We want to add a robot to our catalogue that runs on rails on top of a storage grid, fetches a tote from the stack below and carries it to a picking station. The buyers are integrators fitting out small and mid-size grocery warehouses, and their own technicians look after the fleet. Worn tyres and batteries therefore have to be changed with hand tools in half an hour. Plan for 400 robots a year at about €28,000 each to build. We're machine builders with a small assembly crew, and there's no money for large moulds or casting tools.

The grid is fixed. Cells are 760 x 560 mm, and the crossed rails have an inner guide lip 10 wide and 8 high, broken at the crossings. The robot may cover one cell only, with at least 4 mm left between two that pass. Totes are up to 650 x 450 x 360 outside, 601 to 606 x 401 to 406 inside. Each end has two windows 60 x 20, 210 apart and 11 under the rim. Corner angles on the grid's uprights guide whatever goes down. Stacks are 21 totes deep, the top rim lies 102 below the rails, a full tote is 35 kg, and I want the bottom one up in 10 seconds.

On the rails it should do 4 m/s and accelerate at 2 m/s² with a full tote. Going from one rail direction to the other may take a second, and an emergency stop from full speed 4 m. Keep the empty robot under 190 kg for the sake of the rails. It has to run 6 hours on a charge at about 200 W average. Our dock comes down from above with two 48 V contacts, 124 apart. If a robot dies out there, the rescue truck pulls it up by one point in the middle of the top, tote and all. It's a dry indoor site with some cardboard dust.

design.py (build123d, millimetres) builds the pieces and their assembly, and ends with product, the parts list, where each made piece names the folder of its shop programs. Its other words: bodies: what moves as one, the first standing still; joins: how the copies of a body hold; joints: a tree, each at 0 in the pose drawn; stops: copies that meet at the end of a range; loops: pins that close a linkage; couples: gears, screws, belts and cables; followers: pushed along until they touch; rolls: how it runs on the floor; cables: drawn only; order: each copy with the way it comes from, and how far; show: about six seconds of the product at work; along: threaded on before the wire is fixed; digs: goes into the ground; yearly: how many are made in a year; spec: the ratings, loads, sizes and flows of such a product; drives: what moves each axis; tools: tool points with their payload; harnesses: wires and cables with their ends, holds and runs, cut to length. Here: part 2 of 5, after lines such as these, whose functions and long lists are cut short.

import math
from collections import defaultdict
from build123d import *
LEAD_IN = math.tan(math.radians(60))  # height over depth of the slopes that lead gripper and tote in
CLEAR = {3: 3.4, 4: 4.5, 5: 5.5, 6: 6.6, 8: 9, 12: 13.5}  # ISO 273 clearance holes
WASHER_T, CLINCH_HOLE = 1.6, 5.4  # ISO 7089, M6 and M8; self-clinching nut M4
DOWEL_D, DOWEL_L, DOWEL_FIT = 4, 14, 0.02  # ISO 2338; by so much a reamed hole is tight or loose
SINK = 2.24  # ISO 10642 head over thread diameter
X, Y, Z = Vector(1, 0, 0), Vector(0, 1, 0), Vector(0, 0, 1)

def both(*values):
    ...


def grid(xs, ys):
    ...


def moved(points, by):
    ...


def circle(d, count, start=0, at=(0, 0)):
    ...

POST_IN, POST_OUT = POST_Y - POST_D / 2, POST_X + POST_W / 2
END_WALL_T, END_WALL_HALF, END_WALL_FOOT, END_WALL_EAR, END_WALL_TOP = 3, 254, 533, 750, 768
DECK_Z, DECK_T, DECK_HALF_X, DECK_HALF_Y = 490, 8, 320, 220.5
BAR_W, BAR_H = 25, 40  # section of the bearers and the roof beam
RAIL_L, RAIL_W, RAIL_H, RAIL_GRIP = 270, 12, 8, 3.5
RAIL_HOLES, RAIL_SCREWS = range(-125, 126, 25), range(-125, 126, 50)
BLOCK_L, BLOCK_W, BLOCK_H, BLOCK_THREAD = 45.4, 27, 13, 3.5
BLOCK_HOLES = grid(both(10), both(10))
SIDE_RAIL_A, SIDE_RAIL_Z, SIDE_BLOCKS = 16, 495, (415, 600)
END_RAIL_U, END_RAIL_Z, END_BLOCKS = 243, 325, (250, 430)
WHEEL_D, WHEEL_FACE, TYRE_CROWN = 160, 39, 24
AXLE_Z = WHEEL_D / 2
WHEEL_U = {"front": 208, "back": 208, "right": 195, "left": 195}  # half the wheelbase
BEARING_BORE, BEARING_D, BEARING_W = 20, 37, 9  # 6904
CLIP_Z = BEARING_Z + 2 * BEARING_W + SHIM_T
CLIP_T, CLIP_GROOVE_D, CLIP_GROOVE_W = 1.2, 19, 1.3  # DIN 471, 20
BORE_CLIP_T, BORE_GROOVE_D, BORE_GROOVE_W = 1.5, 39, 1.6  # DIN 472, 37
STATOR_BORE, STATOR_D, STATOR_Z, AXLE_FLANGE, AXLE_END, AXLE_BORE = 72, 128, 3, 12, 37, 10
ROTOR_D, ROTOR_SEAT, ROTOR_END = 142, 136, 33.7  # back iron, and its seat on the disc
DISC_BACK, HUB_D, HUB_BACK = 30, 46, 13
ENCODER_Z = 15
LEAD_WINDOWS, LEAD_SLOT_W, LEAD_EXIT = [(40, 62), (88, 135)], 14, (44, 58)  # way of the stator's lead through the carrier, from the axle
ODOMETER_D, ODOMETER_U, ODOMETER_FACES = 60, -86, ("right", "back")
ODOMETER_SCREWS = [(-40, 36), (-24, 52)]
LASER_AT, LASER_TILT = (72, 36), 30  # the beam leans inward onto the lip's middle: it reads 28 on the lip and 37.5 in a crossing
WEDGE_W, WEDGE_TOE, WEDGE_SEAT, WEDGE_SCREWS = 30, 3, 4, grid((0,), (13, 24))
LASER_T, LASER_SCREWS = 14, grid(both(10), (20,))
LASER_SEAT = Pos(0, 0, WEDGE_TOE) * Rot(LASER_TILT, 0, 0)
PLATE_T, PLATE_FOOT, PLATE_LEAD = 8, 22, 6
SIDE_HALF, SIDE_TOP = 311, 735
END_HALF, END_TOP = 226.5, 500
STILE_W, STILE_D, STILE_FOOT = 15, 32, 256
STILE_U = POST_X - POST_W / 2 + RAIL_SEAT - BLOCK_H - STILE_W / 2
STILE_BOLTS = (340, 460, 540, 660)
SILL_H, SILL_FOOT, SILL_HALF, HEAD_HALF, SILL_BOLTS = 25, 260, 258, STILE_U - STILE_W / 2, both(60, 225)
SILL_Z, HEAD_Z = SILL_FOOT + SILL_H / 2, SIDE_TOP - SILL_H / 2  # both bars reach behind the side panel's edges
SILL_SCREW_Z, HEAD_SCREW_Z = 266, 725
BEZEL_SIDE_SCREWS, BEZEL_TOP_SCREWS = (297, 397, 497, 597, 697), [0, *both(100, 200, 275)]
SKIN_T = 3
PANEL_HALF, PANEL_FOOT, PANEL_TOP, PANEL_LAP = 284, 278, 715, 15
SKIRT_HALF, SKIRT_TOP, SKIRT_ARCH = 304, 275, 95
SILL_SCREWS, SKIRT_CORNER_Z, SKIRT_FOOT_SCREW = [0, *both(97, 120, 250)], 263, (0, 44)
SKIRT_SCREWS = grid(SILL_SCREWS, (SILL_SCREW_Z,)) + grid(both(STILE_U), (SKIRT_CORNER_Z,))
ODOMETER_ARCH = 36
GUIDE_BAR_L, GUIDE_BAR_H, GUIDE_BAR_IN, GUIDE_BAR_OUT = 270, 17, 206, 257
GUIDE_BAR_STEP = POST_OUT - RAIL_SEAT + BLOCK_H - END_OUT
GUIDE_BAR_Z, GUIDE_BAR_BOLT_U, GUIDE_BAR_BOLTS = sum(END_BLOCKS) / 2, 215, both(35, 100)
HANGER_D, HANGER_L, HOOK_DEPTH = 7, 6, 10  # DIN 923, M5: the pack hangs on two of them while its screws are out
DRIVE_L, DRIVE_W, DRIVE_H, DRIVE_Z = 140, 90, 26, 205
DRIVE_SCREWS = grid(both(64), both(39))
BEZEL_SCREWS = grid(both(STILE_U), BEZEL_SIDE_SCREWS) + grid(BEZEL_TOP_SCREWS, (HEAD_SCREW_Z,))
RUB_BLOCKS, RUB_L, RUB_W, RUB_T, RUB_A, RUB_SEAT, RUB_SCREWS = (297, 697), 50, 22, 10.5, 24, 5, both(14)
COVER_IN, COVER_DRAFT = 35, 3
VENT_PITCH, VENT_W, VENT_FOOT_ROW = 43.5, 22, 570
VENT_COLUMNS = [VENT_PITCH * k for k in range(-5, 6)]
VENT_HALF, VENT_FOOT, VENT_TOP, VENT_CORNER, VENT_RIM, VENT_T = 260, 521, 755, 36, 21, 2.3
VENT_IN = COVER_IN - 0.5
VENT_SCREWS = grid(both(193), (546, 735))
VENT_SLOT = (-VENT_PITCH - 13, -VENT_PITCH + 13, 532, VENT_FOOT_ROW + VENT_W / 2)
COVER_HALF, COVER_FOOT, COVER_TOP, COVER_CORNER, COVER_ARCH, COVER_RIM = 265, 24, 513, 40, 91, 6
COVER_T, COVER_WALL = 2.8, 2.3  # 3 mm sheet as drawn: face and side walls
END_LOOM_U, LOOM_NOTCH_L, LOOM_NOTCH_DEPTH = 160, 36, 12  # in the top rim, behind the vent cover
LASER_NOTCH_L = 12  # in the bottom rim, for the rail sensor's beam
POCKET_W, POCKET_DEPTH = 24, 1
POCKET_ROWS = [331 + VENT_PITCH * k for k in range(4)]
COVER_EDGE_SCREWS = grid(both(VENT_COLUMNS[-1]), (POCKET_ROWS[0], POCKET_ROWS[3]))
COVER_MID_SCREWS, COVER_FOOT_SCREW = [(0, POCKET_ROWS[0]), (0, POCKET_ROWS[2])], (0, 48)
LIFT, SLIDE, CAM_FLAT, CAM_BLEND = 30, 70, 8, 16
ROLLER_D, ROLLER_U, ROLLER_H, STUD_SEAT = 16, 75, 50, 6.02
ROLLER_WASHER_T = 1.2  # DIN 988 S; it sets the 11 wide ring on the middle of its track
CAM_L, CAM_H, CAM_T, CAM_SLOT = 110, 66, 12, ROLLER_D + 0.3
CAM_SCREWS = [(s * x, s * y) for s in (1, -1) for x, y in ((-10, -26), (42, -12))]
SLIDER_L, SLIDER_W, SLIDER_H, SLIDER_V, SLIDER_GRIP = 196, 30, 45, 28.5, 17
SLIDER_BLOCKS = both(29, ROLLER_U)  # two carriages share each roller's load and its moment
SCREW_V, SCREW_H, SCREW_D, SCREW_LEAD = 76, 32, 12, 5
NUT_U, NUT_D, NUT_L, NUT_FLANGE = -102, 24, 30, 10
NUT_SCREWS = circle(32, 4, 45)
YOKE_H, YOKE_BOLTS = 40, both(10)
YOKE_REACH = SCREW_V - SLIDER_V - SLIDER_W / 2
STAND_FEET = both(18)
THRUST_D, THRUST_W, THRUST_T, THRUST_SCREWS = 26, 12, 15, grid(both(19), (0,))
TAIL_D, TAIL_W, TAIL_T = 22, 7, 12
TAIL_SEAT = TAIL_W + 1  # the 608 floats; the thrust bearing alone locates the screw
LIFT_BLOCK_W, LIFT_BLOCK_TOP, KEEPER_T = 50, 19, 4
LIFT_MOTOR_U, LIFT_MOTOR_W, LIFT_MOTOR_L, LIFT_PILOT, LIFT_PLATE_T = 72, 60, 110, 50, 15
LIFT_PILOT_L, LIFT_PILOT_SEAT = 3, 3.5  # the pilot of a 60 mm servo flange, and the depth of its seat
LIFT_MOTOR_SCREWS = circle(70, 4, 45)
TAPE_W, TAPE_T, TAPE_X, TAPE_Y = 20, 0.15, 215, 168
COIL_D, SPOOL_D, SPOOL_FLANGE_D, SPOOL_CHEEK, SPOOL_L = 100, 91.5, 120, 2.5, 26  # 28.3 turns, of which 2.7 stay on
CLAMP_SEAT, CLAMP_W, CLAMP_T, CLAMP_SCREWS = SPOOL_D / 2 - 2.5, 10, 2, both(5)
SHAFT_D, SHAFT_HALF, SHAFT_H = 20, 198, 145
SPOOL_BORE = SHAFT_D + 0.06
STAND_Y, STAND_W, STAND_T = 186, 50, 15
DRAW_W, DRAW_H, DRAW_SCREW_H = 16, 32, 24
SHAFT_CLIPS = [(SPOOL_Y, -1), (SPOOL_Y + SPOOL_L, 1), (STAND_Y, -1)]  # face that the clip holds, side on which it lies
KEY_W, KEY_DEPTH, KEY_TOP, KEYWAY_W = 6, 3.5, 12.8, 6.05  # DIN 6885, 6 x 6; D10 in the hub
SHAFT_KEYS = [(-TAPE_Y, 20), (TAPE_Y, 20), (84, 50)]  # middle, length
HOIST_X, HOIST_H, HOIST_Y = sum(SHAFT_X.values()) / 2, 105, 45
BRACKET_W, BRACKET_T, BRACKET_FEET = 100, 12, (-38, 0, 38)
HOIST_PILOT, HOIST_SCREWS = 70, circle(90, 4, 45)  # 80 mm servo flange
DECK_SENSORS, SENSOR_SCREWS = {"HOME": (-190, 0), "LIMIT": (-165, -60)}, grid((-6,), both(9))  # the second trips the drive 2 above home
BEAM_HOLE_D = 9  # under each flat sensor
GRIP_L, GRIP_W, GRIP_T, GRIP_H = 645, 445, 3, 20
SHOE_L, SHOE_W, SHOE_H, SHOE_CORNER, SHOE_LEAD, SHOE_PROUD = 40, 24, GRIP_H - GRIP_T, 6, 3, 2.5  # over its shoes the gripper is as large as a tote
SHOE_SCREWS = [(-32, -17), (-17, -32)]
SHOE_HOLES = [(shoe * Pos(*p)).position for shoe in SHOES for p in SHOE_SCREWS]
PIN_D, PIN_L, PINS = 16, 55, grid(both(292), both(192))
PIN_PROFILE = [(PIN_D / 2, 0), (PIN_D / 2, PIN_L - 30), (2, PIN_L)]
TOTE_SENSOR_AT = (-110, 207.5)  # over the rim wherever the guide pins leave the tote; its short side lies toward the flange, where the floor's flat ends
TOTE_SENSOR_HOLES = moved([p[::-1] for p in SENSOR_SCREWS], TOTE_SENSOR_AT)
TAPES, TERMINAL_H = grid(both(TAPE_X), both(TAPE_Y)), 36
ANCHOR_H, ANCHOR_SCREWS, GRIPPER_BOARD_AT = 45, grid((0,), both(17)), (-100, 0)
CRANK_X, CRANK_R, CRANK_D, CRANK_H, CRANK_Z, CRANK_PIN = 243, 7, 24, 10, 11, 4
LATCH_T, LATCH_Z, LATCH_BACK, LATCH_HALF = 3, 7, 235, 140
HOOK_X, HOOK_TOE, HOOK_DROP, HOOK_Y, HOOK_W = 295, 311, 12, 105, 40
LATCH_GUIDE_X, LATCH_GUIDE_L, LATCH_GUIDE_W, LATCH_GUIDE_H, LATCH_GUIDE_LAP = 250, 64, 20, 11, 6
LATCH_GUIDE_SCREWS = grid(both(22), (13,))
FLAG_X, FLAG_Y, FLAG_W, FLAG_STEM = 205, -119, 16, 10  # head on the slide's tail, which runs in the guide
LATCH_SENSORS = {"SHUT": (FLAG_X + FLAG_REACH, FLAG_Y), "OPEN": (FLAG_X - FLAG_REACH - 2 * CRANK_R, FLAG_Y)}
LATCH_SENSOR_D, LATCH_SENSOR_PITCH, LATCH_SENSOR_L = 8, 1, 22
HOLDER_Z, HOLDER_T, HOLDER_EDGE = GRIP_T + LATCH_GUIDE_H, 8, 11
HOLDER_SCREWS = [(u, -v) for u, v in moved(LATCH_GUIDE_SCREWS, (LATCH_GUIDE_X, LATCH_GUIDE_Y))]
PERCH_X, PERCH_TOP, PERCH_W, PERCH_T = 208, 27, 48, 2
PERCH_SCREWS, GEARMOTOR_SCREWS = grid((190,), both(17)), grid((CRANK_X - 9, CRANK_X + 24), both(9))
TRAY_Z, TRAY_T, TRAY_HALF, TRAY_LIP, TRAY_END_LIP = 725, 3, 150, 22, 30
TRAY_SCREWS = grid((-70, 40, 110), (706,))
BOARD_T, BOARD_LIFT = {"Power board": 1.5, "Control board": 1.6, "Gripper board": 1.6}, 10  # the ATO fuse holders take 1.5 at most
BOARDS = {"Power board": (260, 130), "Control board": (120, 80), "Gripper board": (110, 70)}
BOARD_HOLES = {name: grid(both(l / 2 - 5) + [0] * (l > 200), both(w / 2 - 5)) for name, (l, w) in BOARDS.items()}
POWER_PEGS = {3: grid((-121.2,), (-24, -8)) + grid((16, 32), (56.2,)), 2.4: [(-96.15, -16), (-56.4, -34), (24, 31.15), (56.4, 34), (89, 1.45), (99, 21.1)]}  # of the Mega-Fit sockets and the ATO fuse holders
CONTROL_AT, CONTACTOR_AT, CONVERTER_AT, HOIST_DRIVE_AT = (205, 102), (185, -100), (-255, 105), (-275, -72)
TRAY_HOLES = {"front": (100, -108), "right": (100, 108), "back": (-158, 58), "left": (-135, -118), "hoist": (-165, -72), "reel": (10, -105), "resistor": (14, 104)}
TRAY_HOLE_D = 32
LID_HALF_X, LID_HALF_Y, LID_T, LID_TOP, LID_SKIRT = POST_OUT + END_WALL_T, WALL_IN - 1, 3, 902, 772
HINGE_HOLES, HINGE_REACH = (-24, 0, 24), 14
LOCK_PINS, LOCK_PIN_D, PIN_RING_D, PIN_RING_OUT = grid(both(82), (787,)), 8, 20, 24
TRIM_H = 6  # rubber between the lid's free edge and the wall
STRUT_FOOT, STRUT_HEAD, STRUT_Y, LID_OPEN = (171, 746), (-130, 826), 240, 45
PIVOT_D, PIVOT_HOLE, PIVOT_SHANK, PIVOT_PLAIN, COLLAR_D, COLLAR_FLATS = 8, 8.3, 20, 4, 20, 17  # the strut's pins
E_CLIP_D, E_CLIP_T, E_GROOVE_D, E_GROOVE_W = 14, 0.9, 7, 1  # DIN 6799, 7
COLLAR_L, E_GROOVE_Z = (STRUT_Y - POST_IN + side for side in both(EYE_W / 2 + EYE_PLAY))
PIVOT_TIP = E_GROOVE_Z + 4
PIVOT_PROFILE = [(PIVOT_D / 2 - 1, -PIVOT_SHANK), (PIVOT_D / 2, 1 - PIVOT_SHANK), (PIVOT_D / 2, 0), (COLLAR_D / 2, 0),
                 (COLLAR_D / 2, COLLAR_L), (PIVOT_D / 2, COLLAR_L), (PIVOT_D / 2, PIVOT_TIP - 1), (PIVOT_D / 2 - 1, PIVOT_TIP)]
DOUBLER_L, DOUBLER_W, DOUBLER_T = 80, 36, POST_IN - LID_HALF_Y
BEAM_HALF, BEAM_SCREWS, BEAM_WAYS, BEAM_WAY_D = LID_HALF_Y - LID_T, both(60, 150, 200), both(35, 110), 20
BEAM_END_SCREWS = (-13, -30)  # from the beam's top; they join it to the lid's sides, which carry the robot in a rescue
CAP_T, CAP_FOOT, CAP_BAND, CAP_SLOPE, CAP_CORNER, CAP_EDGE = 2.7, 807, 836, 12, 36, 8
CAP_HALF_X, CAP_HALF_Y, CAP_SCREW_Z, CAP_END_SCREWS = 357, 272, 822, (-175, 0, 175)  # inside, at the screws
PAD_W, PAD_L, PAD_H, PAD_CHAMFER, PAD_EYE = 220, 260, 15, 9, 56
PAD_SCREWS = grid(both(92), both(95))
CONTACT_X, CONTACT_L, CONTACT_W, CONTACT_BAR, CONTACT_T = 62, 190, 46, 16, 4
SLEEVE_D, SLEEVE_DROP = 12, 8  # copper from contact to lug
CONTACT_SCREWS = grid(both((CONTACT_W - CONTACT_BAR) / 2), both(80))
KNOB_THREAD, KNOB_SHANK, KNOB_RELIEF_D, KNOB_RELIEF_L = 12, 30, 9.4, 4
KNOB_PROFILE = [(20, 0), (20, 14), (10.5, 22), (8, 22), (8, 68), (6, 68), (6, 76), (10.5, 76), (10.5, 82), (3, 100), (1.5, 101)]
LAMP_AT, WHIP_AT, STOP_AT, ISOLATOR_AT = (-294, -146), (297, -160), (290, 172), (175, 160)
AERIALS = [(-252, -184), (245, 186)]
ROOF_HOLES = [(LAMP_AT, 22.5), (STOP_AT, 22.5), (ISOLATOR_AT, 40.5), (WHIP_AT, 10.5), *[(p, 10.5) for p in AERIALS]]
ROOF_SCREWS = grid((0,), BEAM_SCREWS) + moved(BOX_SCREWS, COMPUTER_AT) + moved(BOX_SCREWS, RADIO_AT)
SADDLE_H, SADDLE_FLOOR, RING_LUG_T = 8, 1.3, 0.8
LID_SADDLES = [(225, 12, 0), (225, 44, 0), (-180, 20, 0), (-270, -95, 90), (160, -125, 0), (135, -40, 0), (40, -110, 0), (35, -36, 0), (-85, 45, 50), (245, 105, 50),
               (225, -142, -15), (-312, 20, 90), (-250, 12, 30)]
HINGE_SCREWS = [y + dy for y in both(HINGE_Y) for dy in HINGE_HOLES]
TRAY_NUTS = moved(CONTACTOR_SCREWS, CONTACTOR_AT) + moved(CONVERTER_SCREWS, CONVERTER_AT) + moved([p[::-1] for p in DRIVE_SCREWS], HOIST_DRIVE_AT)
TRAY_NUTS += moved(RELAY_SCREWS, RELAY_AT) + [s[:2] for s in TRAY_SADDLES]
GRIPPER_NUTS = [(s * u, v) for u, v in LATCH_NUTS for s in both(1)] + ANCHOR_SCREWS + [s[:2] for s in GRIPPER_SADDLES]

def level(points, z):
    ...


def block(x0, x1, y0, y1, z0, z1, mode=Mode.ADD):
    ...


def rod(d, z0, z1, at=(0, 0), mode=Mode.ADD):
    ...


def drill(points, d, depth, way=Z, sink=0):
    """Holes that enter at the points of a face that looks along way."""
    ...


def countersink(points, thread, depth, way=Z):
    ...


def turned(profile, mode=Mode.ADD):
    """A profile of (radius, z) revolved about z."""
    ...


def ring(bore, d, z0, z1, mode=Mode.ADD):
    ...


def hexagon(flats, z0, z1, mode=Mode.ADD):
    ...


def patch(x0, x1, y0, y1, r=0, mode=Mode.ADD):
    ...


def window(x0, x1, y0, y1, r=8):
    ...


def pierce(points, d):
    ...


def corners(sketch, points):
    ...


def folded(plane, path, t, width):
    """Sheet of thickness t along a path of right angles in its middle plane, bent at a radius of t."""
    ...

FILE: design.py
def make_sensor_wedge():
    """Leans the rail sensor toward the rail's inner lip."""
    heel = WEDGE_TOE + WEDGE_W * math.tan(math.radians(LASER_TILT))
    with BuildPart() as wedge:
        with BuildSketch(Plane.YZ):
            Polygon((0, 0), (WEDGE_W, 0), (WEDGE_W, heel), (0, WEDGE_TOE), align=None)
        extrude(amount=WEDGE_W / 2, both=True)
        drill(level(WEDGE_SCREWS, heel), CLEAR[4], heel)
        drill(level(WEDGE_SCREWS, heel), 8, heel - WEDGE_SEAT)
        drill([(LASER_SEAT * Pos(*p)).position for p in LASER_SCREWS], 4, 10, Plane(LASER_SEAT).z_dir)
    return wedge.part


def make_stile():
    """Upright of the battery bay; its milled face takes two of the side carrier's guide carriages."""
    with BuildPart() as stile:
        block(-STILE_W / 2, STILE_W / 2, STILE_FOOT, SIDE_TOP, 0, STILE_D)
        drill([(0, z, 0) for z in STILE_BOLTS], 5, 17, -Z)
        drill([(0, z, STILE_D) for z in (SKIRT_CORNER_Z, *BEZEL_SIDE_SCREWS)], 4, 13)
        drill([(STILE_W / 2, z + dz, SIDE_RAIL_A + da) for z in SIDE_BLOCKS for dz, da in BLOCK_HOLES], CLEAR[3], STILE_W, X)
        drill([(STILE_W / 2, z + dz, RUB_A) for z in RUB_BLOCKS for dz in RUB_SCREWS], 4, STILE_W, X)
    return stile.part


def make_rubbing_block():
    """Runs 1 clear of the post; in a collision it bears on it, and spares the guides."""
    with BuildPart() as pad:
        with BuildSketch():
            RectangleRounded(RUB_W, RUB_L, 3)
        extrude(amount=RUB_T)
        drill([(0, y, RUB_T) for y in RUB_SCREWS], CLEAR[4], RUB_T)
        drill([(0, y, RUB_T) for y in RUB_SCREWS], 8, RUB_T - RUB_SEAT)
    return pad.part


def make_sill():
    with BuildPart() as bar:
        block(-SILL_HALF, SILL_HALF, -SILL_H / 2, SILL_H / 2, 0, STILE_D)
        drill([(u, 0, 0) for u in SILL_BOLTS], 5, 17, -Z)
        drill([(u, SILL_SCREW_Z - SILL_Z, STILE_D) for u in SILL_SCREWS], 4, 13)
    return bar.part


def make_head_rail():
    with BuildPart() as bar:
        block(0.3 - HEAD_HALF, HEAD_HALF - 0.3, -SILL_H / 2, SILL_H / 2, 0, STILE_D)
        drill([(u, 0, 0) for u in SILL_BOLTS], 5, 17, -Z)
        drill([(u, HEAD_SCREW_Z - HEAD_Z, STILE_D) for u in BEZEL_TOP_SCREWS], 4, 13)
    return bar.part


def make_battery_bezel():
    with BuildPart() as bezel:
        with BuildSketch():
            patch(-SIDE_HALF, SIDE_HALF, STILE_FOOT, SIDE_TOP, 4)
            window(PANEL_LAP - PANEL_HALF, PANEL_HALF - PANEL_LAP, PANEL_FOOT + PANEL_LAP, PANEL_TOP - PANEL_LAP)
            for s, z in grid(both(1), RUB_BLOCKS):
                window(s * (STILE_U + STILE_W / 2 - 0.5), s * (SIDE_HALF + 5), z - RUB_L / 2 - 1, z + RUB_L / 2 + 1, 2)
            pierce(BEZEL_SCREWS + SKIRT_SCREWS, CLEAR[4])
        extrude(amount=SKIN_T)
    return bezel.part


def make_side_panel():
    with BuildPart() as panel:
        with BuildSketch():
            patch(-PANEL_HALF, PANEL_HALF, PANEL_FOOT, PANEL_TOP, 4)
        extrude(amount=SKIN_T)
    return panel.part


def make_wheel_cover(odometer=False):
    u, ear = WHEEL_U["front"], AXLE_Z + SKIRT_ARCH
    with BuildPart() as cover:
        with BuildSketch() as outline:
            patch(-SKIRT_HALF, SKIRT_HALF, ear, SKIRT_TOP, 22)
            patch(-u, u, AXLE_Z, ear)
            patch(SKIRT_ARCH - u, u - SKIRT_ARCH, PLATE_FOOT, ear, 14)
            pierce(grid(both(u), (AXLE_Z,)), 2 * SKIRT_ARCH)
            if odometer:
                window(-u, ODOMETER_U + ODOMETER_ARCH, -ODOMETER_D, ODOMETER_D / 2 + ODOMETER_ARCH, ODOMETER_ARCH)
            pierce(SKIRT_SCREWS + [SKIRT_FOOT_SCREW], CLEAR[4])
        extrude(amount=SKIN_T)
    return cover.part


def make_wheel_cover_notched():
    return make_wheel_cover(odometer=True)


def make_guide_bar():
    """Reaches from an end carrier over its two guide carriages."""
    with BuildPart() as bar:
        with BuildSketch(Plane.XZ):
            patch(GUIDE_BAR_IN, END_HALF, 0, GUIDE_BAR_H)
            patch(GUIDE_BAR_IN, GUIDE_BAR_OUT, GUIDE_BAR_STEP, GUIDE_BAR_H)
        extrude(amount=GUIDE_BAR_L / 2, both=True)
        drill([(GUIDE_BAR_BOLT_U, z, GUIDE_BAR_H) for z in GUIDE_BAR_BOLTS], CLEAR[5], GUIDE_BAR_H)
        drill([(END_RAIL_U + du, z - GUIDE_BAR_Z + dz, GUIDE_BAR_H) for z in END_BLOCKS for du, dz in BLOCK_HOLES], CLEAR[3], GUIDE_BAR_H)
        drill([(VENT_COLUMNS[-1], z, GUIDE_BAR_H) for z in both(POCKET_ROWS[0] - GUIDE_BAR_Z, POCKET_ROWS[3] - GUIDE_BAR_Z)], 4, GUIDE_BAR_H)
    return bar.part


# Formed covers: each is the solid outside less the solid inside, which is the tool's shape
def drawn(outline, rim, face, edge):
    with BuildPart() as shell:
        extrude(Plane.XY.offset(rim) * outline, face - rim, taper=COVER_DRAFT)
        fillet(shell.faces().sort_by(Axis.Z)[-1].edges(), edge)
    return shell.part


def end_cover_form(face, wall):
    u, inset = WHEEL_U["right"], COVER_WALL - wall
    half, arch = COVER_HALF - inset, COVER_ARCH + inset
    with BuildSketch() as outline:
        patch(-half, half, AXLE_Z + arch, COVER_TOP - inset, COVER_CORNER - inset)
        patch(-u, u, AXLE_Z, AXLE_Z + arch)
        patch(arch - u, u - arch, COVER_FOOT + inset, AXLE_Z + arch, 18 - inset)
        pierce(grid(both(u), (AXLE_Z,)), 2 * arch)
    with BuildPart() as pocket:
        with BuildSketch(Plane.XY.offset(COVER_IN + face - POCKET_DEPTH)):
            Rectangle(POCKET_W + inset / 2, POCKET_W + inset / 2)
        extrude(amount=POCKET_DEPTH + 1, taper=-45)
    with BuildPart() as form:
        add(drawn(outline.sketch, COVER_RIM, COVER_IN + face, 7 + face))
        with Locations(*grid(VENT_COLUMNS, POCKET_ROWS)):
            add(pocket.part, mode=Mode.SUBTRACT)
    return form.part


def make_end_cover(odometer=False):
    outside, inside = end_cover_form(COVER_T, COVER_WALL), end_cover_form(0, 0)
    with BuildPart() as cover:
        add(outside)
        add(inside, mode=Mode.SUBTRACT)
        drill(level(COVER_EDGE_SCREWS + COVER_MID_SCREWS + [COVER_FOOT_SCREW], COVER_IN + COVER_T), CLEAR[4], 8)
        with BuildSketch():
            with Locations((END_LOOM_U, COVER_TOP)):
                SlotCenterToCenter(LOOM_NOTCH_L, 12)
            if not odometer:
                with Locations((LASER_AT[0], COVER_FOOT)):
                    SlotCenterToCenter(LASER_NOTCH_L, 12)
        extrude(amount=COVER_RIM + LOOM_NOTCH_DEPTH, mode=Mode.SUBTRACT)
        if odometer:
            rod(2 * ODOMETER_ARCH, 0, 2 * COVER_IN, (ODOMETER_U, ODOMETER_D / 2), Mode.SUBTRACT)
    return cover.part


def make_end_cover_notched():
    return make_end_cover(odometer=True)


def vent_cover_form(wall):
    inset = VENT_T - wall
    with BuildSketch() as outline:
        patch(inset - VENT_HALF, VENT_HALF - inset, VENT_FOOT + inset, VENT_TOP - inset, VENT_CORNER - inset)
    return drawn(outline.sketch, VENT_RIM, VENT_IN + wall, 4 + wall)


def vent_openings():
    with BuildSketch() as openings:
        with Locations(*grid(VENT_COLUMNS, [VENT_FOOT_ROW + VENT_PITCH * k for k in range(4)])):
            RectangleRounded(VENT_W, VENT_W, 3.5)
        patch(*VENT_SLOT, 3.5)
    return openings.sketch


def make_vent_cover():
    outside, inside, openings = vent_cover_form(VENT_T), vent_cover_form(0), vent_openings()
    with BuildPart() as cover:
        add(outside)
        add(inside, mode=Mode.SUBTRACT)
        extrude(openings, 2 * VENT_IN, mode=Mode.SUBTRACT)
        drill(level(VENT_SCREWS, VENT_IN + VENT_T), CLEAR[4], VENT_T)
    return cover.part


def cap_form(wall):
    lean = math.tan(math.radians(COVER_DRAFT))
    rows = [(CAP_FOOT, (CAP_SCREW_Z + 4 - CAP_FOOT) * lean), (CAP_BAND, (CAP_SCREW_Z + 4 - CAP_BAND) * lean), (LID_TOP + wall, -CAP_SLOPE - wall / 6)]
    with BuildPart() as form:
        for z, out in rows:
            with BuildSketch(Plane.XY.offset(z)):
                RectangleRounded(2 * (CAP_HALF_X + out + wall), 2 * (CAP_HALF_Y + out + wall), CAP_CORNER + out + wall)
        loft(ruled=True)
        fillet(form.faces().sort_by(Axis.Z)[-1].edges(), CAP_EDGE + wall)
    return form.part


def cap_openings():
    with BuildSketch() as openings:
        RectangleRounded(PAD_W + 6, PAD_L + 6, 5)
        patch(ISOLATOR_AT[0] - 50, STOP_AT[0] + 34, ISOLATOR_AT[1] - 48, ISOLATOR_AT[1] + 52, 40)
        with Locations(LAMP_AT):
            Circle(30)
        with Locations(AERIALS[0], WHIP_AT):
            Circle(15)
    return openings.sketch


def make_cap():
    outside, inside, openings = cap_form(CAP_T), cap_form(0), cap_openings()
    with BuildPart() as cap:
        add(outside)
        add(inside, mode=Mode.SUBTRACT)
        extrude(openings, 2 * LID_TOP, mode=Mode.SUBTRACT)
        for s in both(1):
            drill([(s * (CAP_HALF_X + 5), y, CAP_SCREW_Z) for y in CAP_END_SCREWS], CLEAR[4], 10, s * X)
            drill([(0, s * (CAP_HALF_Y + 5), CAP_SCREW_Z)], CLEAR[4], 10, s * Y)
    return cap.part


# Wheel lifts
def make_cam_track(stock=0):
    """Two of them, one turned half round, form a roller's track. Its flat ends carry the robot without motor current."""
    ramp, half, gap = SLIDE / 2 - CAM_FLAT, CAM_L / 2, CAM_SLOT / 2 - stock
    shift = gap * math.tan(math.atan2(LIFT / 2, ramp) / 2)
    foot, crest = (shift - ramp, -LIFT / 2 - gap), (shift + ramp, LIFT / 2 - gap)
    with BuildPart() as cam:
        with BuildSketch() as outline:
            Polygon((-half, -CAM_H / 2), (half, -CAM_H / 2), (half, crest[1]), crest, foot, (-half, foot[1]), align=None)
            fillet(corners(outline, [foot]), CAM_BLEND + gap)
            fillet(corners(outline, [crest]), CAM_BLEND - gap)
        extrude(amount=CAM_T)
        drill(level(CAM_SCREWS[:2], CAM_T), 5, CAM_T)
    return cam.part


def make_slider():
    with BuildPart() as bar:
        block(-SLIDER_L / 2, SLIDER_L / 2, -SLIDER_W / 2, SLIDER_W / 2, 0, SLIDER_H)
        seats = level([p for u in SLIDER_BLOCKS for p in moved(BLOCK_HOLES, (u, 0))], SLIDER_H)
        drill(seats, CLEAR[3], SLIDER_H)
        drill(seats, 6.5, SLIDER_H - SLIDER_GRIP)
        studs = [(u, -SLIDER_W / 2, ROLLER_H - BLOCK_H) for u in both(ROLLER_U)]
        drill(studs, 6, 22, -Y)
        drill(studs, STUD_SEAT, 8.5 - ROLLER_WASHER_T, -Y)  # plain shank of a KR16 stud
        yoke = [(NUT_U + NUT_L / 2 + SLIDE / 2, -SLIDER_W / 2, SCREW_H - BLOCK_H + dz) for dz in YOKE_BOLTS]
        drill(yoke, CLEAR[5], SLIDER_W, -Y)
        drill(yoke, 10, 10, -Y)
    return bar.part


def make_nut_yoke():
    """Joins the ball nut to the slider; z is the screw's axis."""
    with BuildPart() as yoke:
        with BuildSketch():
            patch(-YOKE_REACH, YOKE_H / 2, -YOKE_H / 2, YOKE_H / 2, 2)
            pierce([(0, 0)], NUT_D + 0.2)
        extrude(amount=NUT_L)
        drill(level(NUT_SCREWS, 0), 4, 15, -Z)
        drill([(-YOKE_REACH, y, NUT_L / 2) for y in YOKE_BOLTS], 5, 15, -X)
    return yoke.part


def upright(width, foot, top, t, feet=STAND_FEET, thread=5):
    """A plate that stands on the deck, screwed from below; its bore is at the origin."""
    with BuildSketch() as outline:
        patch(-width / 2, width / 2, -foot, top)
        fillet(outline.vertices().group_by(Axis.Y)[-1], 4)
    extrude(outline.sketch, t)
    drill([(x, -foot, t / 2) for x in feet], thread, {5: 11.5, 6: 17}[thread], -Y)


def lift_stand(width, top, t):
    """A dowel under the bore sets it on the screw's line."""
    upright(width, SCREW_H, top, t)
    drill([(0, -SCREW_H, t / 2)], DOWEL_D + DOWEL_FIT, DOWEL_L - DECK_T + 3, -Y)


def make_thrust_block():
    with BuildPart() as stand:
        lift_stand(LIFT_BLOCK_W, LIFT_BLOCK_TOP, THRUST_T)
        drill([(0, 0, THRUST_T)], THRUST_D, THRUST_W, sink=THRUST_D + 1)
        drill([(0, 0, THRUST_T)], THRUST_D - 4, THRUST_T)
        drill(level(THRUST_SCREWS, THRUST_T), 4, THRUST_T)
    return stand.part


def make_bearing_keeper():
    with BuildPart() as keeper:
        with BuildSketch():
            RectangleRounded(LIFT_BLOCK_W, 2 * LIFT_BLOCK_TOP - 2, 6)
            pierce([(0, 0)], THRUST_D - 4)
            pierce(THRUST_SCREWS, CLEAR[4])
        extrude(amount=KEEPER_T)
    return keeper.part


def make_tail_block():
    with BuildPart() as stand:
        lift_stand(LIFT_BLOCK_W, LIFT_BLOCK_TOP, TAIL_T)
        drill([(0, 0, TAIL_T)], TAIL_D, TAIL_SEAT, sink=TAIL_D + 1)
        drill([(0, 0, TAIL_T)], TAIL_D - 4, TAIL_T)
    return stand.part


def make_lift_motor_plate():
    with BuildPart() as stand:
        lift_stand(LIFT_MOTOR_W + 2, LIFT_MOTOR_W / 2 + 1, LIFT_PLATE_T)
        drill([(0, 0, LIFT_PLATE_T)], LIFT_PILOT, LIFT_PILOT_SEAT, sink=LIFT_PILOT + 1)  # 60 mm servo flange
        drill([(0, 0, LIFT_PLATE_T)], 32, LIFT_PLATE_T)
        drill(level(LIFT_MOTOR_SCREWS, LIFT_PLATE_T), 5, LIFT_PLATE_T)
    return stand.part


# Hoist
def make_hoist_stand():
    with BuildPart() as stand:
        upright(STAND_W, SHAFT_H, STAND_W / 2, STAND_T, thread=6)
        drill([(0, 0, STAND_T)], BEARING_D, BEARING_W, sink=BEARING_D + 1)
        drill([(0, 0, STAND_T)], BEARING_D - 4, STAND_T)
        for s in both(1):
            drill([(s * STAND_W / 2, DRAW_SCREW_H - SHAFT_H, STAND_T / 2)], 5, 20, s * X)
    return stand.part


def make_draw_block():
    """Its screw draws a hoist stand along the deck's slots, and keeps the belt tight."""
    with BuildPart() as post:
        block(-DRAW_W / 2, DRAW_W / 2, -DRAW_W / 2, DRAW_W / 2, 0, DRAW_H)
        drill([(0, 0, 0)], 6, 17, -Z)
        drill([(DRAW_W / 2, 0, DRAW_SCREW_H)], CLEAR[5], DRAW_W, X)
    return post.part


def make_hoist_bracket():
    with BuildPart() as stand:
        upright(BRACKET_W, HOIST_H, BRACKET_W / 2 - 4, BRACKET_T, BRACKET_FEET, 6)
        drill([(0, 0, BRACKET_T)], HOIST_PILOT, BRACKET_T)
        countersink(level(HOIST_SCREWS, BRACKET_T), 6, BRACKET_T)
    return stand.part


def shaft_grooves():
    return [sorted((s * y, s * (y + side * CLIP_GROOVE_W))) for s in both(1) for y, side in SHAFT_CLIPS]


def make_hoist_shaft():
    with BuildPart() as shaft:
        rod(SHAFT_D, -SHAFT_HALF, SHAFT_HALF)
        chamfer(shaft.edges().filter_by(GeomType.CIRCLE), 1)
        for start, end in shaft_grooves():
            ring(CLIP_GROOVE_D, BEARING_D, start, end, Mode.SUBTRACT)
        with BuildSketch(Plane.YZ.offset(SHAFT_D / 2 - KEY_DEPTH)):
            for middle, length in SHAFT_KEYS:
                with Locations((0, middle)):
                    SlotOverall(length, KEY_W, rotation=90)
        extrude(amount=KEY_DEPTH, mode=Mode.SUBTRACT)
    return shaft.part

def make_tape_spool():
    """The tape winds on itself between the cheeks, so all four corners keep one length; its end is clamped on the flat."""
    with BuildPart() as spool:
        ring(SPOOL_BORE, SPOOL_D, SPOOL_CHEEK, SPOOL_L - SPOOL_CHEEK)
        block(-SPOOL_D, -CLAMP_SEAT, -SPOOL_D, SPOOL_D, 0, SPOOL_L, Mode.SUBTRACT)
        for z in (0, SPOOL_L - SPOOL_CHEEK):
            ring(SPOOL_BORE, SPOOL_FLANGE_D, z, z + SPOOL_CHEEK)
        drill([(0, 0, SPOOL_L)], SPOOL_BORE, SPOOL_L, sink=SPOOL_BORE + 1)
        block(0, KEY_TOP, -KEYWAY_W / 2, KEYWAY_W / 2, 0, SPOOL_L, Mode.SUBTRACT)
        drill([(-CLAMP_SEAT, 0, SPOOL_L / 2 + dz) for dz in CLAMP_SCREWS], 3, 10, -X)
    return spool.part


def make_tape_clamp():
    with BuildPart() as plate:
        with BuildSketch():
            RectangleRounded(TAPE_W, CLAMP_W, 1)
        extrude(amount=CLAMP_T)
        countersink([(x, 0, CLAMP_T) for x in CLAMP_SCREWS], 3, CLAMP_T)
    return plate.part


# Gripper: z = 0 is the face that lies on the tote
def make_gripper_tray():
    """Its flanges end short of the corner shoes."""
    x, y, t = GRIP_L / 2, GRIP_W / 2, GRIP_T
    with BuildPart() as tray:
        with BuildSketch():
            RectangleRounded(GRIP_L - 4 * t, GRIP_W - 4 * t, 4)
        extrude(amount=t)
        for plane, half, width in ((Plane.XZ, x - t / 2, GRIP_W - 2 * SHOE_L), (Plane.YZ, y - t / 2, GRIP_L - 2 * SHOE_L)):
            folded(plane, [(-half, GRIP_H), (-half, t / 2), (half, t / 2), (half, GRIP_H)], t, width)
        with BuildSketch():
            for sx, hook in grid(both(1), both(HOOK_Y)):
                patch(sx * (HOOK_X - 2 * CRANK_R - 4), sx * (HOOK_TOE + 1), hook - HOOK_W / 2 - 2, hook + HOOK_W / 2 + 2, 1.5)
        extrude(amount=t, mode=Mode.SUBTRACT)
        drill(level(PINS + TAPES, t), CLEAR[6], t)
        drill([(*TOTE_SENSOR_AT, t)], BEAM_HOLE_D, t)
        drill(level(GRIPPER_NUTS, t), CLINCH_HOLE, t)
        drill(level(moved(BOARD_HOLES["Gripper board"], GRIPPER_BOARD_AT) + TOTE_SENSOR_HOLES, t), 3, t)
        countersink(SHOE_HOLES, 4, t, -Z)
    return tray.part


def make_gripper_shoe():
    """The wear part that runs in a corner angle of the grid's uprights; its slopes ride over their joints both ways."""
    ramp, taper = SHOE_LEAD * LEAD_IN, math.degrees(math.atan(1 / LEAD_IN))
    with BuildPart() as shoe:
        with BuildSketch(Plane.XY.offset(ramp)):
            patch(-2 * SHOE_L, 0, -2 * SHOE_L, 0, SHOE_CORNER)
        extrude(amount=SHOE_H - 2 * ramp)
        for face in shoe.faces().filter_by(Axis.Z):
            extrude(face, ramp, taper=taper)
        with BuildSketch():
            patch(-SHOE_L, 0, -SHOE_L, 0)
            window(-2 * SHOE_L, -SHOE_W, -2 * SHOE_L, -SHOE_W)
        extrude(amount=SHOE_H, mode=Mode.INTERSECT)
        drill(level(SHOE_SCREWS, SHOE_H), 4, SHOE_H)
    return shoe.part


def make_guide_pin():
    """Its taper finds the tote's inside corner from 5 off."""
    with BuildPart() as pin:
        turned([(0, 0), *PIN_PROFILE, (0, PIN_L)])
        drill([(0, 0, 0)], 6, 15, -Z)
    return pin.part


def make_latch_slide():
    """Two hooks that slide out into the tote's windows."""
    t, edge = LATCH_T, HOOK_X - 2 * LATCH_T
    with BuildPart() as slide:
        with BuildSketch(Plane.XY.offset(LATCH_Z)):
            patch(LATCH_BACK, edge, -LATCH_HALF, LATCH_HALF, 3)
            patch(FLAG_X, LATCH_GUIDE_X, -LATCH_HALF, FLAG_STEM - LATCH_HALF)
            patch(FLAG_X - FLAG_W / 2, FLAG_X + FLAG_W / 2, -LATCH_HALF, FLAG_Y + FLAG_W / 2, 1)
            with Locations((CRANK_X + CRANK_R, 0)):
                SlotCenterToCenter(2 * CRANK_R + 2, CRANK_PIN + 0.25, rotation=90, mode=Mode.SUBTRACT)
        extrude(amount=t)
        for y in both(HOOK_Y):
            folded(Plane.XZ.offset(y), [(edge - 5, LATCH_Z + t / 2), (HOOK_X, LATCH_Z + t / 2), (HOOK_X, -HOOK_DROP - t / 2), (HOOK_TOE, -HOOK_DROP - t / 2)], t, HOOK_W)
    return slide.part


def make_latch_guide():
    floor = LATCH_Z - GRIP_T
    with BuildPart() as guide:
        block(-LATCH_GUIDE_L / 2, LATCH_GUIDE_L / 2, 0, LATCH_GUIDE_W, 0, LATCH_GUIDE_H)
        block(-LATCH_GUIDE_L / 2, LATCH_GUIDE_L / 2, 0, LATCH_GUIDE_LAP + 0.2, floor - 0.1, floor + LATCH_T + 0.2, Mode.SUBTRACT)
        drill(level(LATCH_GUIDE_SCREWS, LATCH_GUIDE_H), CLEAR[4], LATCH_GUIDE_H)
    return guide.part


def make_sensor_holder():
    """Screwed on the guide in which the slide's tail runs, so that a load does not change the sensors' gap."""
    (near, y), (far, _) = HOLDER_SCREWS
    with BuildPart() as holder:
        with BuildSketch():
            patch(LATCH_SENSORS["OPEN"][0] - HOLDER_EDGE, near + 7, FLAG_Y - HOLDER_EDGE, FLAG_Y + HOLDER_EDGE, 4)
            patch(near - 7, near + 7, y, FLAG_Y)
            patch(near - 7, far + 7, y - 7, y + 7, 4)
        extrude(amount=HOLDER_T)
        drill(level(HOLDER_SCREWS, HOLDER_T), CLEAR[4], HOLDER_T)
        drill(level(LATCH_SENSORS.values(), HOLDER_T), LATCH_SENSOR_D, HOLDER_T)
    return holder.part


def make_latch_motor_bracket():
    low, high = GRIP_T + PERCH_T / 2, PERCH_TOP - PERCH_T / 2
    with BuildPart() as bracket:
        folded(Plane.XZ, [(PERCH_X - 28, low), (PERCH_X, low), (PERCH_X, high), (CRANK_X + 31, high)], PERCH_T, PERCH_W)
        drill(level(PERCH_SCREWS, GRIP_T + PERCH_T), CLEAR[4], PERCH_T)
        drill(level(GEARMOTOR_SCREWS, PERCH_TOP), CLEAR[3], PERCH_T)
        drill([(CRANK_X, 0, PERCH_TOP)], 9, PERCH_T)
    return bracket.part


def make_latch_crank():
    with BuildPart() as crank:
        ring(6.02, CRANK_D, 0, CRANK_H)
        drill([(CRANK_R, 0, CRANK_H)], CRANK_PIN - 0.02, CRANK_H)
        drill([(0, CRANK_D / 2, CRANK_H / 2)], 4, CRANK_D / 2, Y)
    return crank.part


# Electronics
def make_electronics_tray():
    t = TRAY_T
    with BuildPart() as tray:
        block(2 * t - POST_OUT, POST_OUT - 2 * t, 2 * t - TRAY_HALF, TRAY_HALF - 2 * t, -t, 0)
        for plane, half, lip, width in ((Plane.XZ, POST_OUT - t / 2, TRAY_END_LIP, 2 * TRAY_HALF - 20), (Plane.YZ, TRAY_HALF - t / 2, TRAY_LIP, 2 * POST_OUT - 20)):
            folded(plane, [(-half, -lip), (-half, -t / 2), (half, -t / 2), (half, -lip)], t, width)
        drill(level(TRAY_HOLES.values(), 0), TRAY_HOLE_D, t)
        drill(level(BOARD_HOLES["Power board"] + moved(BOARD_HOLES["Control board"], CONTROL_AT), 0), 3, t)
        drill(level(TRAY_NUTS, 0), CLINCH_HOLE, t)
        for s in both(1):
            drill([(s * POST_OUT, s * u, z - TRAY_Z) for u, z in TRAY_SCREWS], CLINCH_HOLE, t, s * X)
    return tray.part


def bare_board(name, pegs=()):
    with BuildPart() as board:
        with BuildSketch():
            Rectangle(*BOARDS[name])
            pierce(BOARD_HOLES[name], 3.2)
            for d, points in pegs:
                pierce(points, d)
        extrude(amount=BOARD_T[name])
    return board.part


def make_power_board():
    return bare_board("Power board", POWER_PEGS.items())


def make_control_board():
    return bare_board("Control board")


def make_gripper_board():
    return bare_board("Gripper board")


# Lid: z = 0 is the top of the roof
def make_lid():
    t = LID_T
    with BuildPart() as lid:
        block(2 * t - LID_HALF_X, LID_HALF_X - 2 * t, 2 * t - LID_HALF_Y, LID_HALF_Y - 2 * t, -t, 0)
        for plane, half, foot, gap, width in ((Plane.XZ, LID_HALF_X - t / 2, END_WALL_TOP, TRIM_H, 2 * LID_HALF_Y - 16), (Plane.YZ, LID_HALF_Y - t / 2, LID_SKIRT, 0, 2 * LID_HALF_X - 16)):
            folded(plane, [(-half, foot + gap - LID_TOP), (-half, -t / 2), (half, -t / 2), (half, foot - LID_TOP)], t, width)
        for point, d in ROOF_HOLES + [((0, 0), CLEAR[KNOB_THREAD])] + [((x, 0), 30) for x in both(CONTACT_X)]:
            drill([(*point, 0)], d, t)
        drill(level(PAD_SCREWS, 0), CLEAR[4], t)
        countersink(level(ROOF_SCREWS + [s[:2] for s in LID_SADDLES], 0), 4, t)
        for s in both(1):
            drill([(s * LID_HALF_X, y, CAP_SCREW_Z - LID_TOP) for y in CAP_END_SCREWS], CLINCH_HOLE, t, s * X)
            drill([(0, s * LID_HALF_Y, CAP_SCREW_Z - LID_TOP)], CLINCH_HOLE, t, s * Y)
            drill([(0, s * LID_HALF_Y, z - t) for z in BEAM_END_SCREWS], CLEAR[5], t, s * Y)
            drill([(x, s * LID_HALF_Y, z - LID_TOP) for x, z in LOCK_PINS], LOCK_PIN_D + 0.3, t, s * Y)
        drill([(LID_HALF_X, y, END_WALL_TOP + HINGE_REACH - LID_TOP) for y in HINGE_SCREWS], CLINCH_HOLE, t, X)
        drill([(STRUT_HEAD[0], LID_HALF_Y, STRUT_HEAD[1] - LID_TOP)], PIVOT_HOLE, t, Y)
    return lid.part


def make_strut_pin():
    """Its nut draws the collar tight; the strut's eye turns on the plain journal, between collar and clip. 400 N bend it with 41 MPa."""
    with BuildPart() as pin:
        turned([(0, -PIVOT_SHANK), *PIVOT_PROFILE, (0, PIVOT_TIP)])
        ring(E_GROOVE_D, COLLAR_D, E_GROOVE_Z, E_GROOVE_Z + E_GROOVE_W, Mode.SUBTRACT)
        block(-COLLAR_D, COLLAR_D, -COLLAR_FLATS / 2, COLLAR_FLATS / 2, -PIVOT_SHANK, PIVOT_TIP, Mode.INTERSECT)
    return pin.part


def make_strut_doubler():
    """Spreads a strut pin's moment into the thin sheet."""
    with BuildPart() as plate:
        with BuildSketch():
            RectangleRounded(DOUBLER_L, DOUBLER_W, 8)
            pierce([(0, 0)], PIVOT_HOLE)
        extrude(amount=DOUBLER_T)
    return plate.part


def make_roof_beam():
    with BuildPart() as bar:
        block(-BEAM_HALF, BEAM_HALF, -BAR_W / 2, BAR_W / 2, -BAR_H, 0)
        chamfer(bar.faces().sort_by(Axis.Z)[-1].edges().filter_by(Axis.Y), LID_T + 1)  # clears the lid's bends
        for s in both(1):
            drill([(s * BEAM_HALF, 0, z) for z in BEAM_END_SCREWS], 5, 13, s * X)
        drill([(0, 0, 0)], KNOB_THREAD, BAR_H)
        drill([(x, 0, 0) for x in BEAM_SCREWS], 4, 13)
        drill([(x, BAR_W / 2, -BAR_H / 2) for x in BEAM_WAYS], BEAM_WAY_D, BAR_W, Y)
    return bar.part


def make_lifting_knob():
    """The charger and the rescue vehicle take hold under its head."""
    r = KNOB_THREAD / 2
    with BuildPart() as knob:
        turned([(0, -KNOB_SHANK), (r - 1.2, -KNOB_SHANK), (r, 1.2 - KNOB_SHANK), (r, 0), *KNOB_PROFILE, (0, KNOB_PROFILE[-1][1])])
        ring(KNOB_RELIEF_D, KNOB_THREAD + 1, -KNOB_RELIEF_L, 0, Mode.SUBTRACT)
    return knob.part


def make_charge_pad():
    with BuildPart() as pad:
        block(-PAD_W / 2, PAD_W / 2, -PAD_L / 2, PAD_L / 2, 0, PAD_H)
        chamfer(pad.faces().sort_by(Axis.Z)[-1].edges(), PAD_CHAMFER)
        drill([(0, 0, PAD_H)], PAD_EYE, PAD_H)
        drill([(x, 0, PAD_H) for x in both(CONTACT_X)], SLEEVE_D + 0.5, PAD_H)
        drill(level([p for x in both(CONTACT_X) for p in moved(CONTACT_SCREWS, (x, 0))] + PAD_SCREWS, PAD_H), 4, PAD_H)
    return pad.part


def make_charge_contact():
    gap = CONTACT_W / 2 - CONTACT_BAR
    with BuildPart() as contact:
        with BuildSketch():
            RectangleRounded(CONTACT_W, CONTACT_L, 3)
            for s in both(1):
                window(-gap, gap, s * 15, s * CONTACT_L, 4)
        extrude(amount=CONTACT_T)
        countersink(level(CONTACT_SCREWS, CONTACT_T), 4, CONTACT_T)
        countersink([(0, 0, CONTACT_T)], 5, CONTACT_T)
    return contact.part


# Standard parts
def shank(d, length):
    return [(0, -length), (0.38 * d, -length), (d / 2, 0.12 * d - length)]


def make_cap_screw(d, length):
    head, key = {3: (5.5, 2.5), 4: (7, 3), 5: (8.5, 4), 6: (10, 5)}[d]
    with BuildPart() as screw:
        turned([*shank(d, length), (d / 2, 0), (head / 2, 0), (head / 2, d), (0, d)])
        hexagon(key, 0.45 * d, d, Mode.SUBTRACT)
    return screw.part


def make_button_screw(d, length):
    with BuildPart() as screw:
        turned([*shank(d, length), (d / 2, 0), (0.95 * d, 0), (0.86 * d, 0.22 * d), (0.39 * d, 0.55 * d), (0, 0.55 * d)])
        hexagon(0.62 * d, 0.2 * d, d, Mode.SUBTRACT)
    return screw.part


def make_flat_screw(d, length):
    with BuildPart() as screw:
        turned([*shank(d, length), (d / 2, (1 - SINK) * d / 2), (SINK * d / 2, 0), (0, 0)])
        hexagon(0.62 * d, -0.44 * d, 0, Mode.SUBTRACT)
    return screw.part


def make_set_screw(d, length):
    with BuildPart() as screw:
        turned([*shank(d, length), (d / 2, 0), (0, 0)])
        hexagon(d / 2, -0.6 * d, 0, Mode.SUBTRACT)
    return screw.part


def make_standoff(d, length):
    """Male below z = 0, female at the top."""
    with BuildPart() as spacer:
        hexagon({3: 5.5, 4: 7}[d], 0, length)
        rod(d, -6, 0)
        drill([(0, 0, length)], d, min(length - 3, 10))
    return spacer.part


def nut(d, flats, height):
    with BuildPart() as part:
        hexagon(flats, 0, height)
        drill([(0, 0, height)], d, height)
    return part.part


def make_clinch_nut():
    with BuildPart() as part:
        ring(4, 7.9, 0, 2)
        ring(4, CLINCH_HOLE, -0.9, 0)
    return part.part


def sleeve(bore, d, length):
    with BuildPart() as part:
        ring(bore, d, 0, length)
    return part.part


def bearing_inner(bore, d, width):
    """At the low limit of its bore: tight on a k5 seat, sliding on g6."""
    return sleeve(bore - min(0.01, bore / 1000), bore + 0.32 * (d - bore), width)


def bearing_outer(bore, d, width):
    """The outer ring with its balls and seals."""
    with BuildPart() as part:
        ring(d - 0.3 * (d - bore), d, 0, width)
        ring(bore + 0.32 * (d - bore) + 0.1, d - 1, 0.3, width - 0.3)
    return part.part


def make_shaft_circlip():
    with BuildPart() as clip:
        rod(CLIP_GROOVE_D + 4.2, 0, CLIP_T, (0, 0.5))
        block(-5.8, 5.8, -12.5, -6, 0, CLIP_T)
        rod(CLIP_GROOVE_D, 0, CLIP_T, mode=Mode.SUBTRACT)
        block(-1.8, 1.8, -CLIP_GROOVE_D, 0, 0, CLIP_T, Mode.SUBTRACT)
        drill(level(grid(both(3.8), (-10.8,)), CLIP_T), 2, CLIP_T)
    return clip.part


def make_bore_circlip():
    with BuildPart() as clip:
        ring(32, BORE_GROOVE_D, 0, BORE_CLIP_T)
        block(-BORE_GROOVE_D, 0, -4, 4, 0, BORE_CLIP_T, Mode.SUBTRACT)
    return clip.part


def make_e_clip():
    with BuildPart() as clip:
        ring(E_GROOVE_D, E_CLIP_D, 0, E_CLIP_T)
        block(0, E_CLIP_D, -2.9, 2.9, 0, E_CLIP_T, Mode.SUBTRACT)
    return clip.part


def dowel(d, length):
    with BuildPart() as pin:
        rod(d, 0, length)
        chamfer(pin.edges().filter_by(GeomType.CIRCLE), d / 10)
    return pin.part


def make_hanger_screw():
    with BuildPart() as screw:
        turned([*shank(5, 7), (2.5, 0), (HANGER_D / 2, 0), (HANGER_D / 2, HANGER_L), (5.5, HANGER_L), (5.5, HANGER_L + 2.7), (0, HANGER_L + 2.7)])
        block(-6, 6, -0.6, 0.6, HANGER_L + 1.4, HANGER_L + 3, Mode.SUBTRACT)
    return screw.part


def parallel_key(length):
    with BuildPart() as key:
        with BuildSketch(Plane.YZ.offset(SHAFT_D / 2 - KEY_DEPTH)):
            SlotOverall(length, KEY_W, rotation=90)
        extrude(amount=KEY_W)
    return key.part


def rail_section(play):
    w, h = RAIL_W / 2 + play, RAIL_H
    half = [(w, -play), (w, 0.45 * h), (w - 1, 0.58 * h), (w - 1, 0.68 * h), (w, 0.8 * h), (w, h + play)]
    with BuildSketch(Plane.YZ) as section:
        Polygon(*half, *[(-y, z) for y, z in half[::-1]], align=None)
    return section.sketch


def make_rail():
    with BuildPart() as rail:
        extrude(rail_section(0), RAIL_L / 2, both=True)
        drill([(x, 0, RAIL_H) for x in RAIL_HOLES], 3.5, RAIL_H)
        drill([(x, 0, RAIL_H) for x in RAIL_HOLES], 6, RAIL_H - RAIL_GRIP)
    return rail.part


def make_carriage():
    with BuildPart() as carriage:
        block(-16.2, 16.2, -BLOCK_W / 2, BLOCK_W / 2, 3, BLOCK_H)
        block(-BLOCK_L / 2, BLOCK_L / 2, 0.4 - BLOCK_W / 2, BLOCK_W / 2 - 0.4, 3, BLOCK_H - 0.5)
        extrude(rail_section(0.08), BLOCK_L, both=True, mode=Mode.SUBTRACT)
        drill(level(BLOCK_HOLES, BLOCK_H), 3, BLOCK_THREAD)
    return carriage.part


def make_tie_saddle():
    with BuildPart() as saddle:
        block(-11, 11, -7, 7, 0, SADDLE_H)
        block(-3.9, 3.9, -7, 7, SADDLE_FLOOR, SADDLE_H, Mode.SUBTRACT)
        for s in both(1):
            block(s * 6, s * 9.8, -7, 7, 3, 5.5, Mode.SUBTRACT)
        drill([(0, 0, SADDLE_FLOOR)], CLEAR[4], SADDLE_FLOOR)
    return saddle.part


def make_grommet():
    r = TRAY_HOLE_D / 2
    with BuildPart() as grommet:
        ring(2 * r - 5, 2 * r + 5, -TRAY_T - 2, 2)
        ring(2 * r, 2 * r + 6, -TRAY_T, 0, Mode.SUBTRACT)
    return grommet.part


# Hub motor kit
def make_hub_stator():
    """24 wound teeth on a stack of 20; the potted lead exit clocks it in the carrier's window, and the encoder's read head sits in its bore."""
    with BuildPart() as stator:
        ring(STATOR_BORE, 86, STATOR_Z, 26)
        with BuildSketch(Plane.XY.offset(6)):
            Circle(STATOR_D / 2)
            Circle(STATOR_D / 2 - 3, mode=Mode.SUBTRACT)
            with PolarLocations(STATOR_D / 2, 24, 7.5):
                Rectangle(10, 2.5, mode=Mode.SUBTRACT)
        extrude(amount=20)
        with BuildSketch(Plane.XY.offset(STATOR_Z)):
            with PolarLocations(52, 24):
                Rectangle(19, 10)
        extrude(amount=26)
        block(-LEAD_EXIT[1], -LEAD_EXIT[0], 0.1 - LEAD_SLOT_W / 2, LEAD_SLOT_W / 2 - 0.1, 0.2 - PLATE_T, STATOR_Z + 1)
        block(-STATOR_BORE / 2 - 1, -27.6, -7, 7, ENCODER_Z, ENCODER_Z + 8)
    return stator.part


def make_hub_rotor():
    """Back iron with 28 magnets; its recess is bonded over the disc's edge."""
    with BuildPart() as rotor:
        ring(STATOR_D + 7, ROTOR_D, STATOR_Z + 1, DISC_BACK)
        ring(STATOR_D + 5, ROTOR_D, DISC_BACK - 2, DISC_BACK)
        ring(ROTOR_SEAT, ROTOR_D, DISC_BACK, ROTOR_END)
        with BuildSketch(Plane.XY.offset(5)):
            with PolarLocations(STATOR_D / 2 + 2.2, 28):
                Rectangle(3.2, 11.5)
        extrude(amount=22)
    return rotor.part


def make_hub_cap():
    with BuildPart() as cap:
        rod(BEARING_D + 0.3, CLIP_Z + BORE_GROOVE_W, WHEEL_FACE + 0.4)
        rod(BEARING_D - 4, CLIP_Z, AXLE_END + 1, mode=Mode.SUBTRACT)
    return cap.part


def socket(mouth, way, width, height, depth):
    """The shroud of a plug socket; on a top face its row runs along y."""
    with Locations(Plane(origin=mouth, x_dir=Y if way == Z else Z.cross(way), z_dir=way).location):
        Box(width + 2.4, height + 2.4, depth + 1, align=(Align.CENTER, Align.CENTER, Align.MAX))
        Box(width + 0.4, height + 0.4, depth, align=(Align.CENTER, Align.CENTER, Align.MAX), mode=Mode.SUBTRACT)


PLUGS = {"Mini-Fit 2x2": (9.6, 9.6, 9), "Mini-Fit 2x4": (18, 9.6, 9), "Mini-Fit 2x5": (22.2, 9.6, 9), "Mega-Fit 2x2": (12.7, 13, 11), "MR60": (19, 8, 8), "RJ45": (11.7, 6.6, 13),
         "Micro-Fit 2x1": (6.9, 3.9, 6), "Micro-Fit 2x2": (6.9, 6.9, 6), "Micro-Fit 2x3": (9.9, 6.9, 6), "Micro-Fit 2x4": (12.9, 6.9, 6), "pluggable 3.81 10": (38.9, 11, 6)}
DRIVE_EDGE = -DRIVE_W / 2 - 2
DRIVE_SOCKETS = {"a": ("Mini-Fit 2x4", (-40, DRIVE_EDGE, 14), -Y), "b": ("Mini-Fit 2x4", (40, DRIVE_EDGE, 14), -Y), "aux": ("Micro-Fit 2x4", (0, DRIVE_EDGE, 14), -Y),
                 "bus": ("Mini-Fit 2x5", (DRIVE_L / 2 - 10, 0, 14), X)}
HOIST_SOCKETS = {"motor": ("MR60", (-40, DRIVE_EDGE, 14), -Y), "brake": ("Micro-Fit 2x1", (-16, DRIVE_EDGE, 14), -Y), "home": ("Micro-Fit 2x3", (8, DRIVE_EDGE, 14), -Y),
                 "encoder": ("Micro-Fit 2x4", (40, DRIVE_EDGE, 14), -Y), "power": ("Mega-Fit 2x2", (42, 10, DRIVE_H + 2), Z), "signal": ("Micro-Fit 2x3", (18, 10, DRIVE_H + 2), Z)}


def drive_case(sockets):
    with BuildPart() as drive:
        block(-DRIVE_L / 2, DRIVE_L / 2, -DRIVE_W / 2, DRIVE_W / 2, 0, 3)
        block(12 - DRIVE_L / 2, DRIVE_L / 2 - 12, -DRIVE_W / 2, DRIVE_W / 2, 3, DRIVE_H)
        with Locations(*[(x, 0, DRIVE_H) for x in range(-48, 49, 12)]):
            Box(6, DRIVE_W - 20, 6, mode=Mode.SUBTRACT)
        for kind, mouth, way in sockets.values():
            socket(mouth, way, *PLUGS[kind])
        drill(level(DRIVE_SCREWS, 3), CLEAR[4], 3)
    return drive.part


def make_servo_drive():
    return drive_case(DRIVE_SOCKETS)


def make_hoist_drive():
    return drive_case(HOIST_SOCKETS)


def make_odometer():
    """Encoder on a sprung arm, about its wheel's axis."""
    feet = moved(ODOMETER_SCREWS, (-ODOMETER_U, -ODOMETER_D / 2))
    with BuildPart() as body:
        with BuildSketch():
            SlotCenterPoint(((feet[0][0] + feet[1][0]) / 2, (feet[0][1] + feet[1][1]) / 2), feet[1], 13)
        extrude(amount=4)
        with BuildSketch(Plane.XY.offset(0.5)):
            SlotCenterPoint((feet[0][0] / 2, feet[0][1] / 2), feet[0], 12)
        extrude(amount=3.5)
        rod(36, 0.5, 25)
        drill([(0, 0, 25)], 6.1, 15)
        drill(level(feet, 4), CLEAR[4], 4)
    return body.part


def make_odometer_wheel():
    r = ODOMETER_D / 2 - 2.5
    with BuildPart() as wheel:
        turned([(0, 10.1), (3, 10.1), (3, 26), (r, 26), (r, 37), (r - 3, 37), (r - 5, 34), (7, 34), (6, 37.5), (0, 37.5)])
        hexagon(4, 35, 38, Mode.SUBTRACT)
        drill(level(circle(30, 2, 90), 34), 4.5, 8)
    return wheel.part


def make_rail_sensor():
    """Looks along -y."""
    with BuildPart() as sensor:
        block(-15, 15, 0, 26, 0, LASER_T)
        drill([(0, 0, LASER_T / 2)], 8, 1, -Y)
        drill(level(LASER_SCREWS, LASER_T), CLEAR[4], LASER_T)
    return sensor.part


def make_flat_sensor():
    """Looks down along z through the plate that carries it."""
    with BuildPart() as sensor:
        block(-11, 9, -13, 13, 0, 7)
        drill([(0, 0, 0)], 6, 0.5, -Z)
        drill(level(SENSOR_SCREWS, 7), CLEAR[3], 7)
    return sensor.part


def make_latch_sensor():
    """Looks down; its face is z = 0."""
    with BuildPart() as sensor:
        rod(LATCH_SENSOR_D, 0, LATCH_SENSOR_L)
    return sensor.part
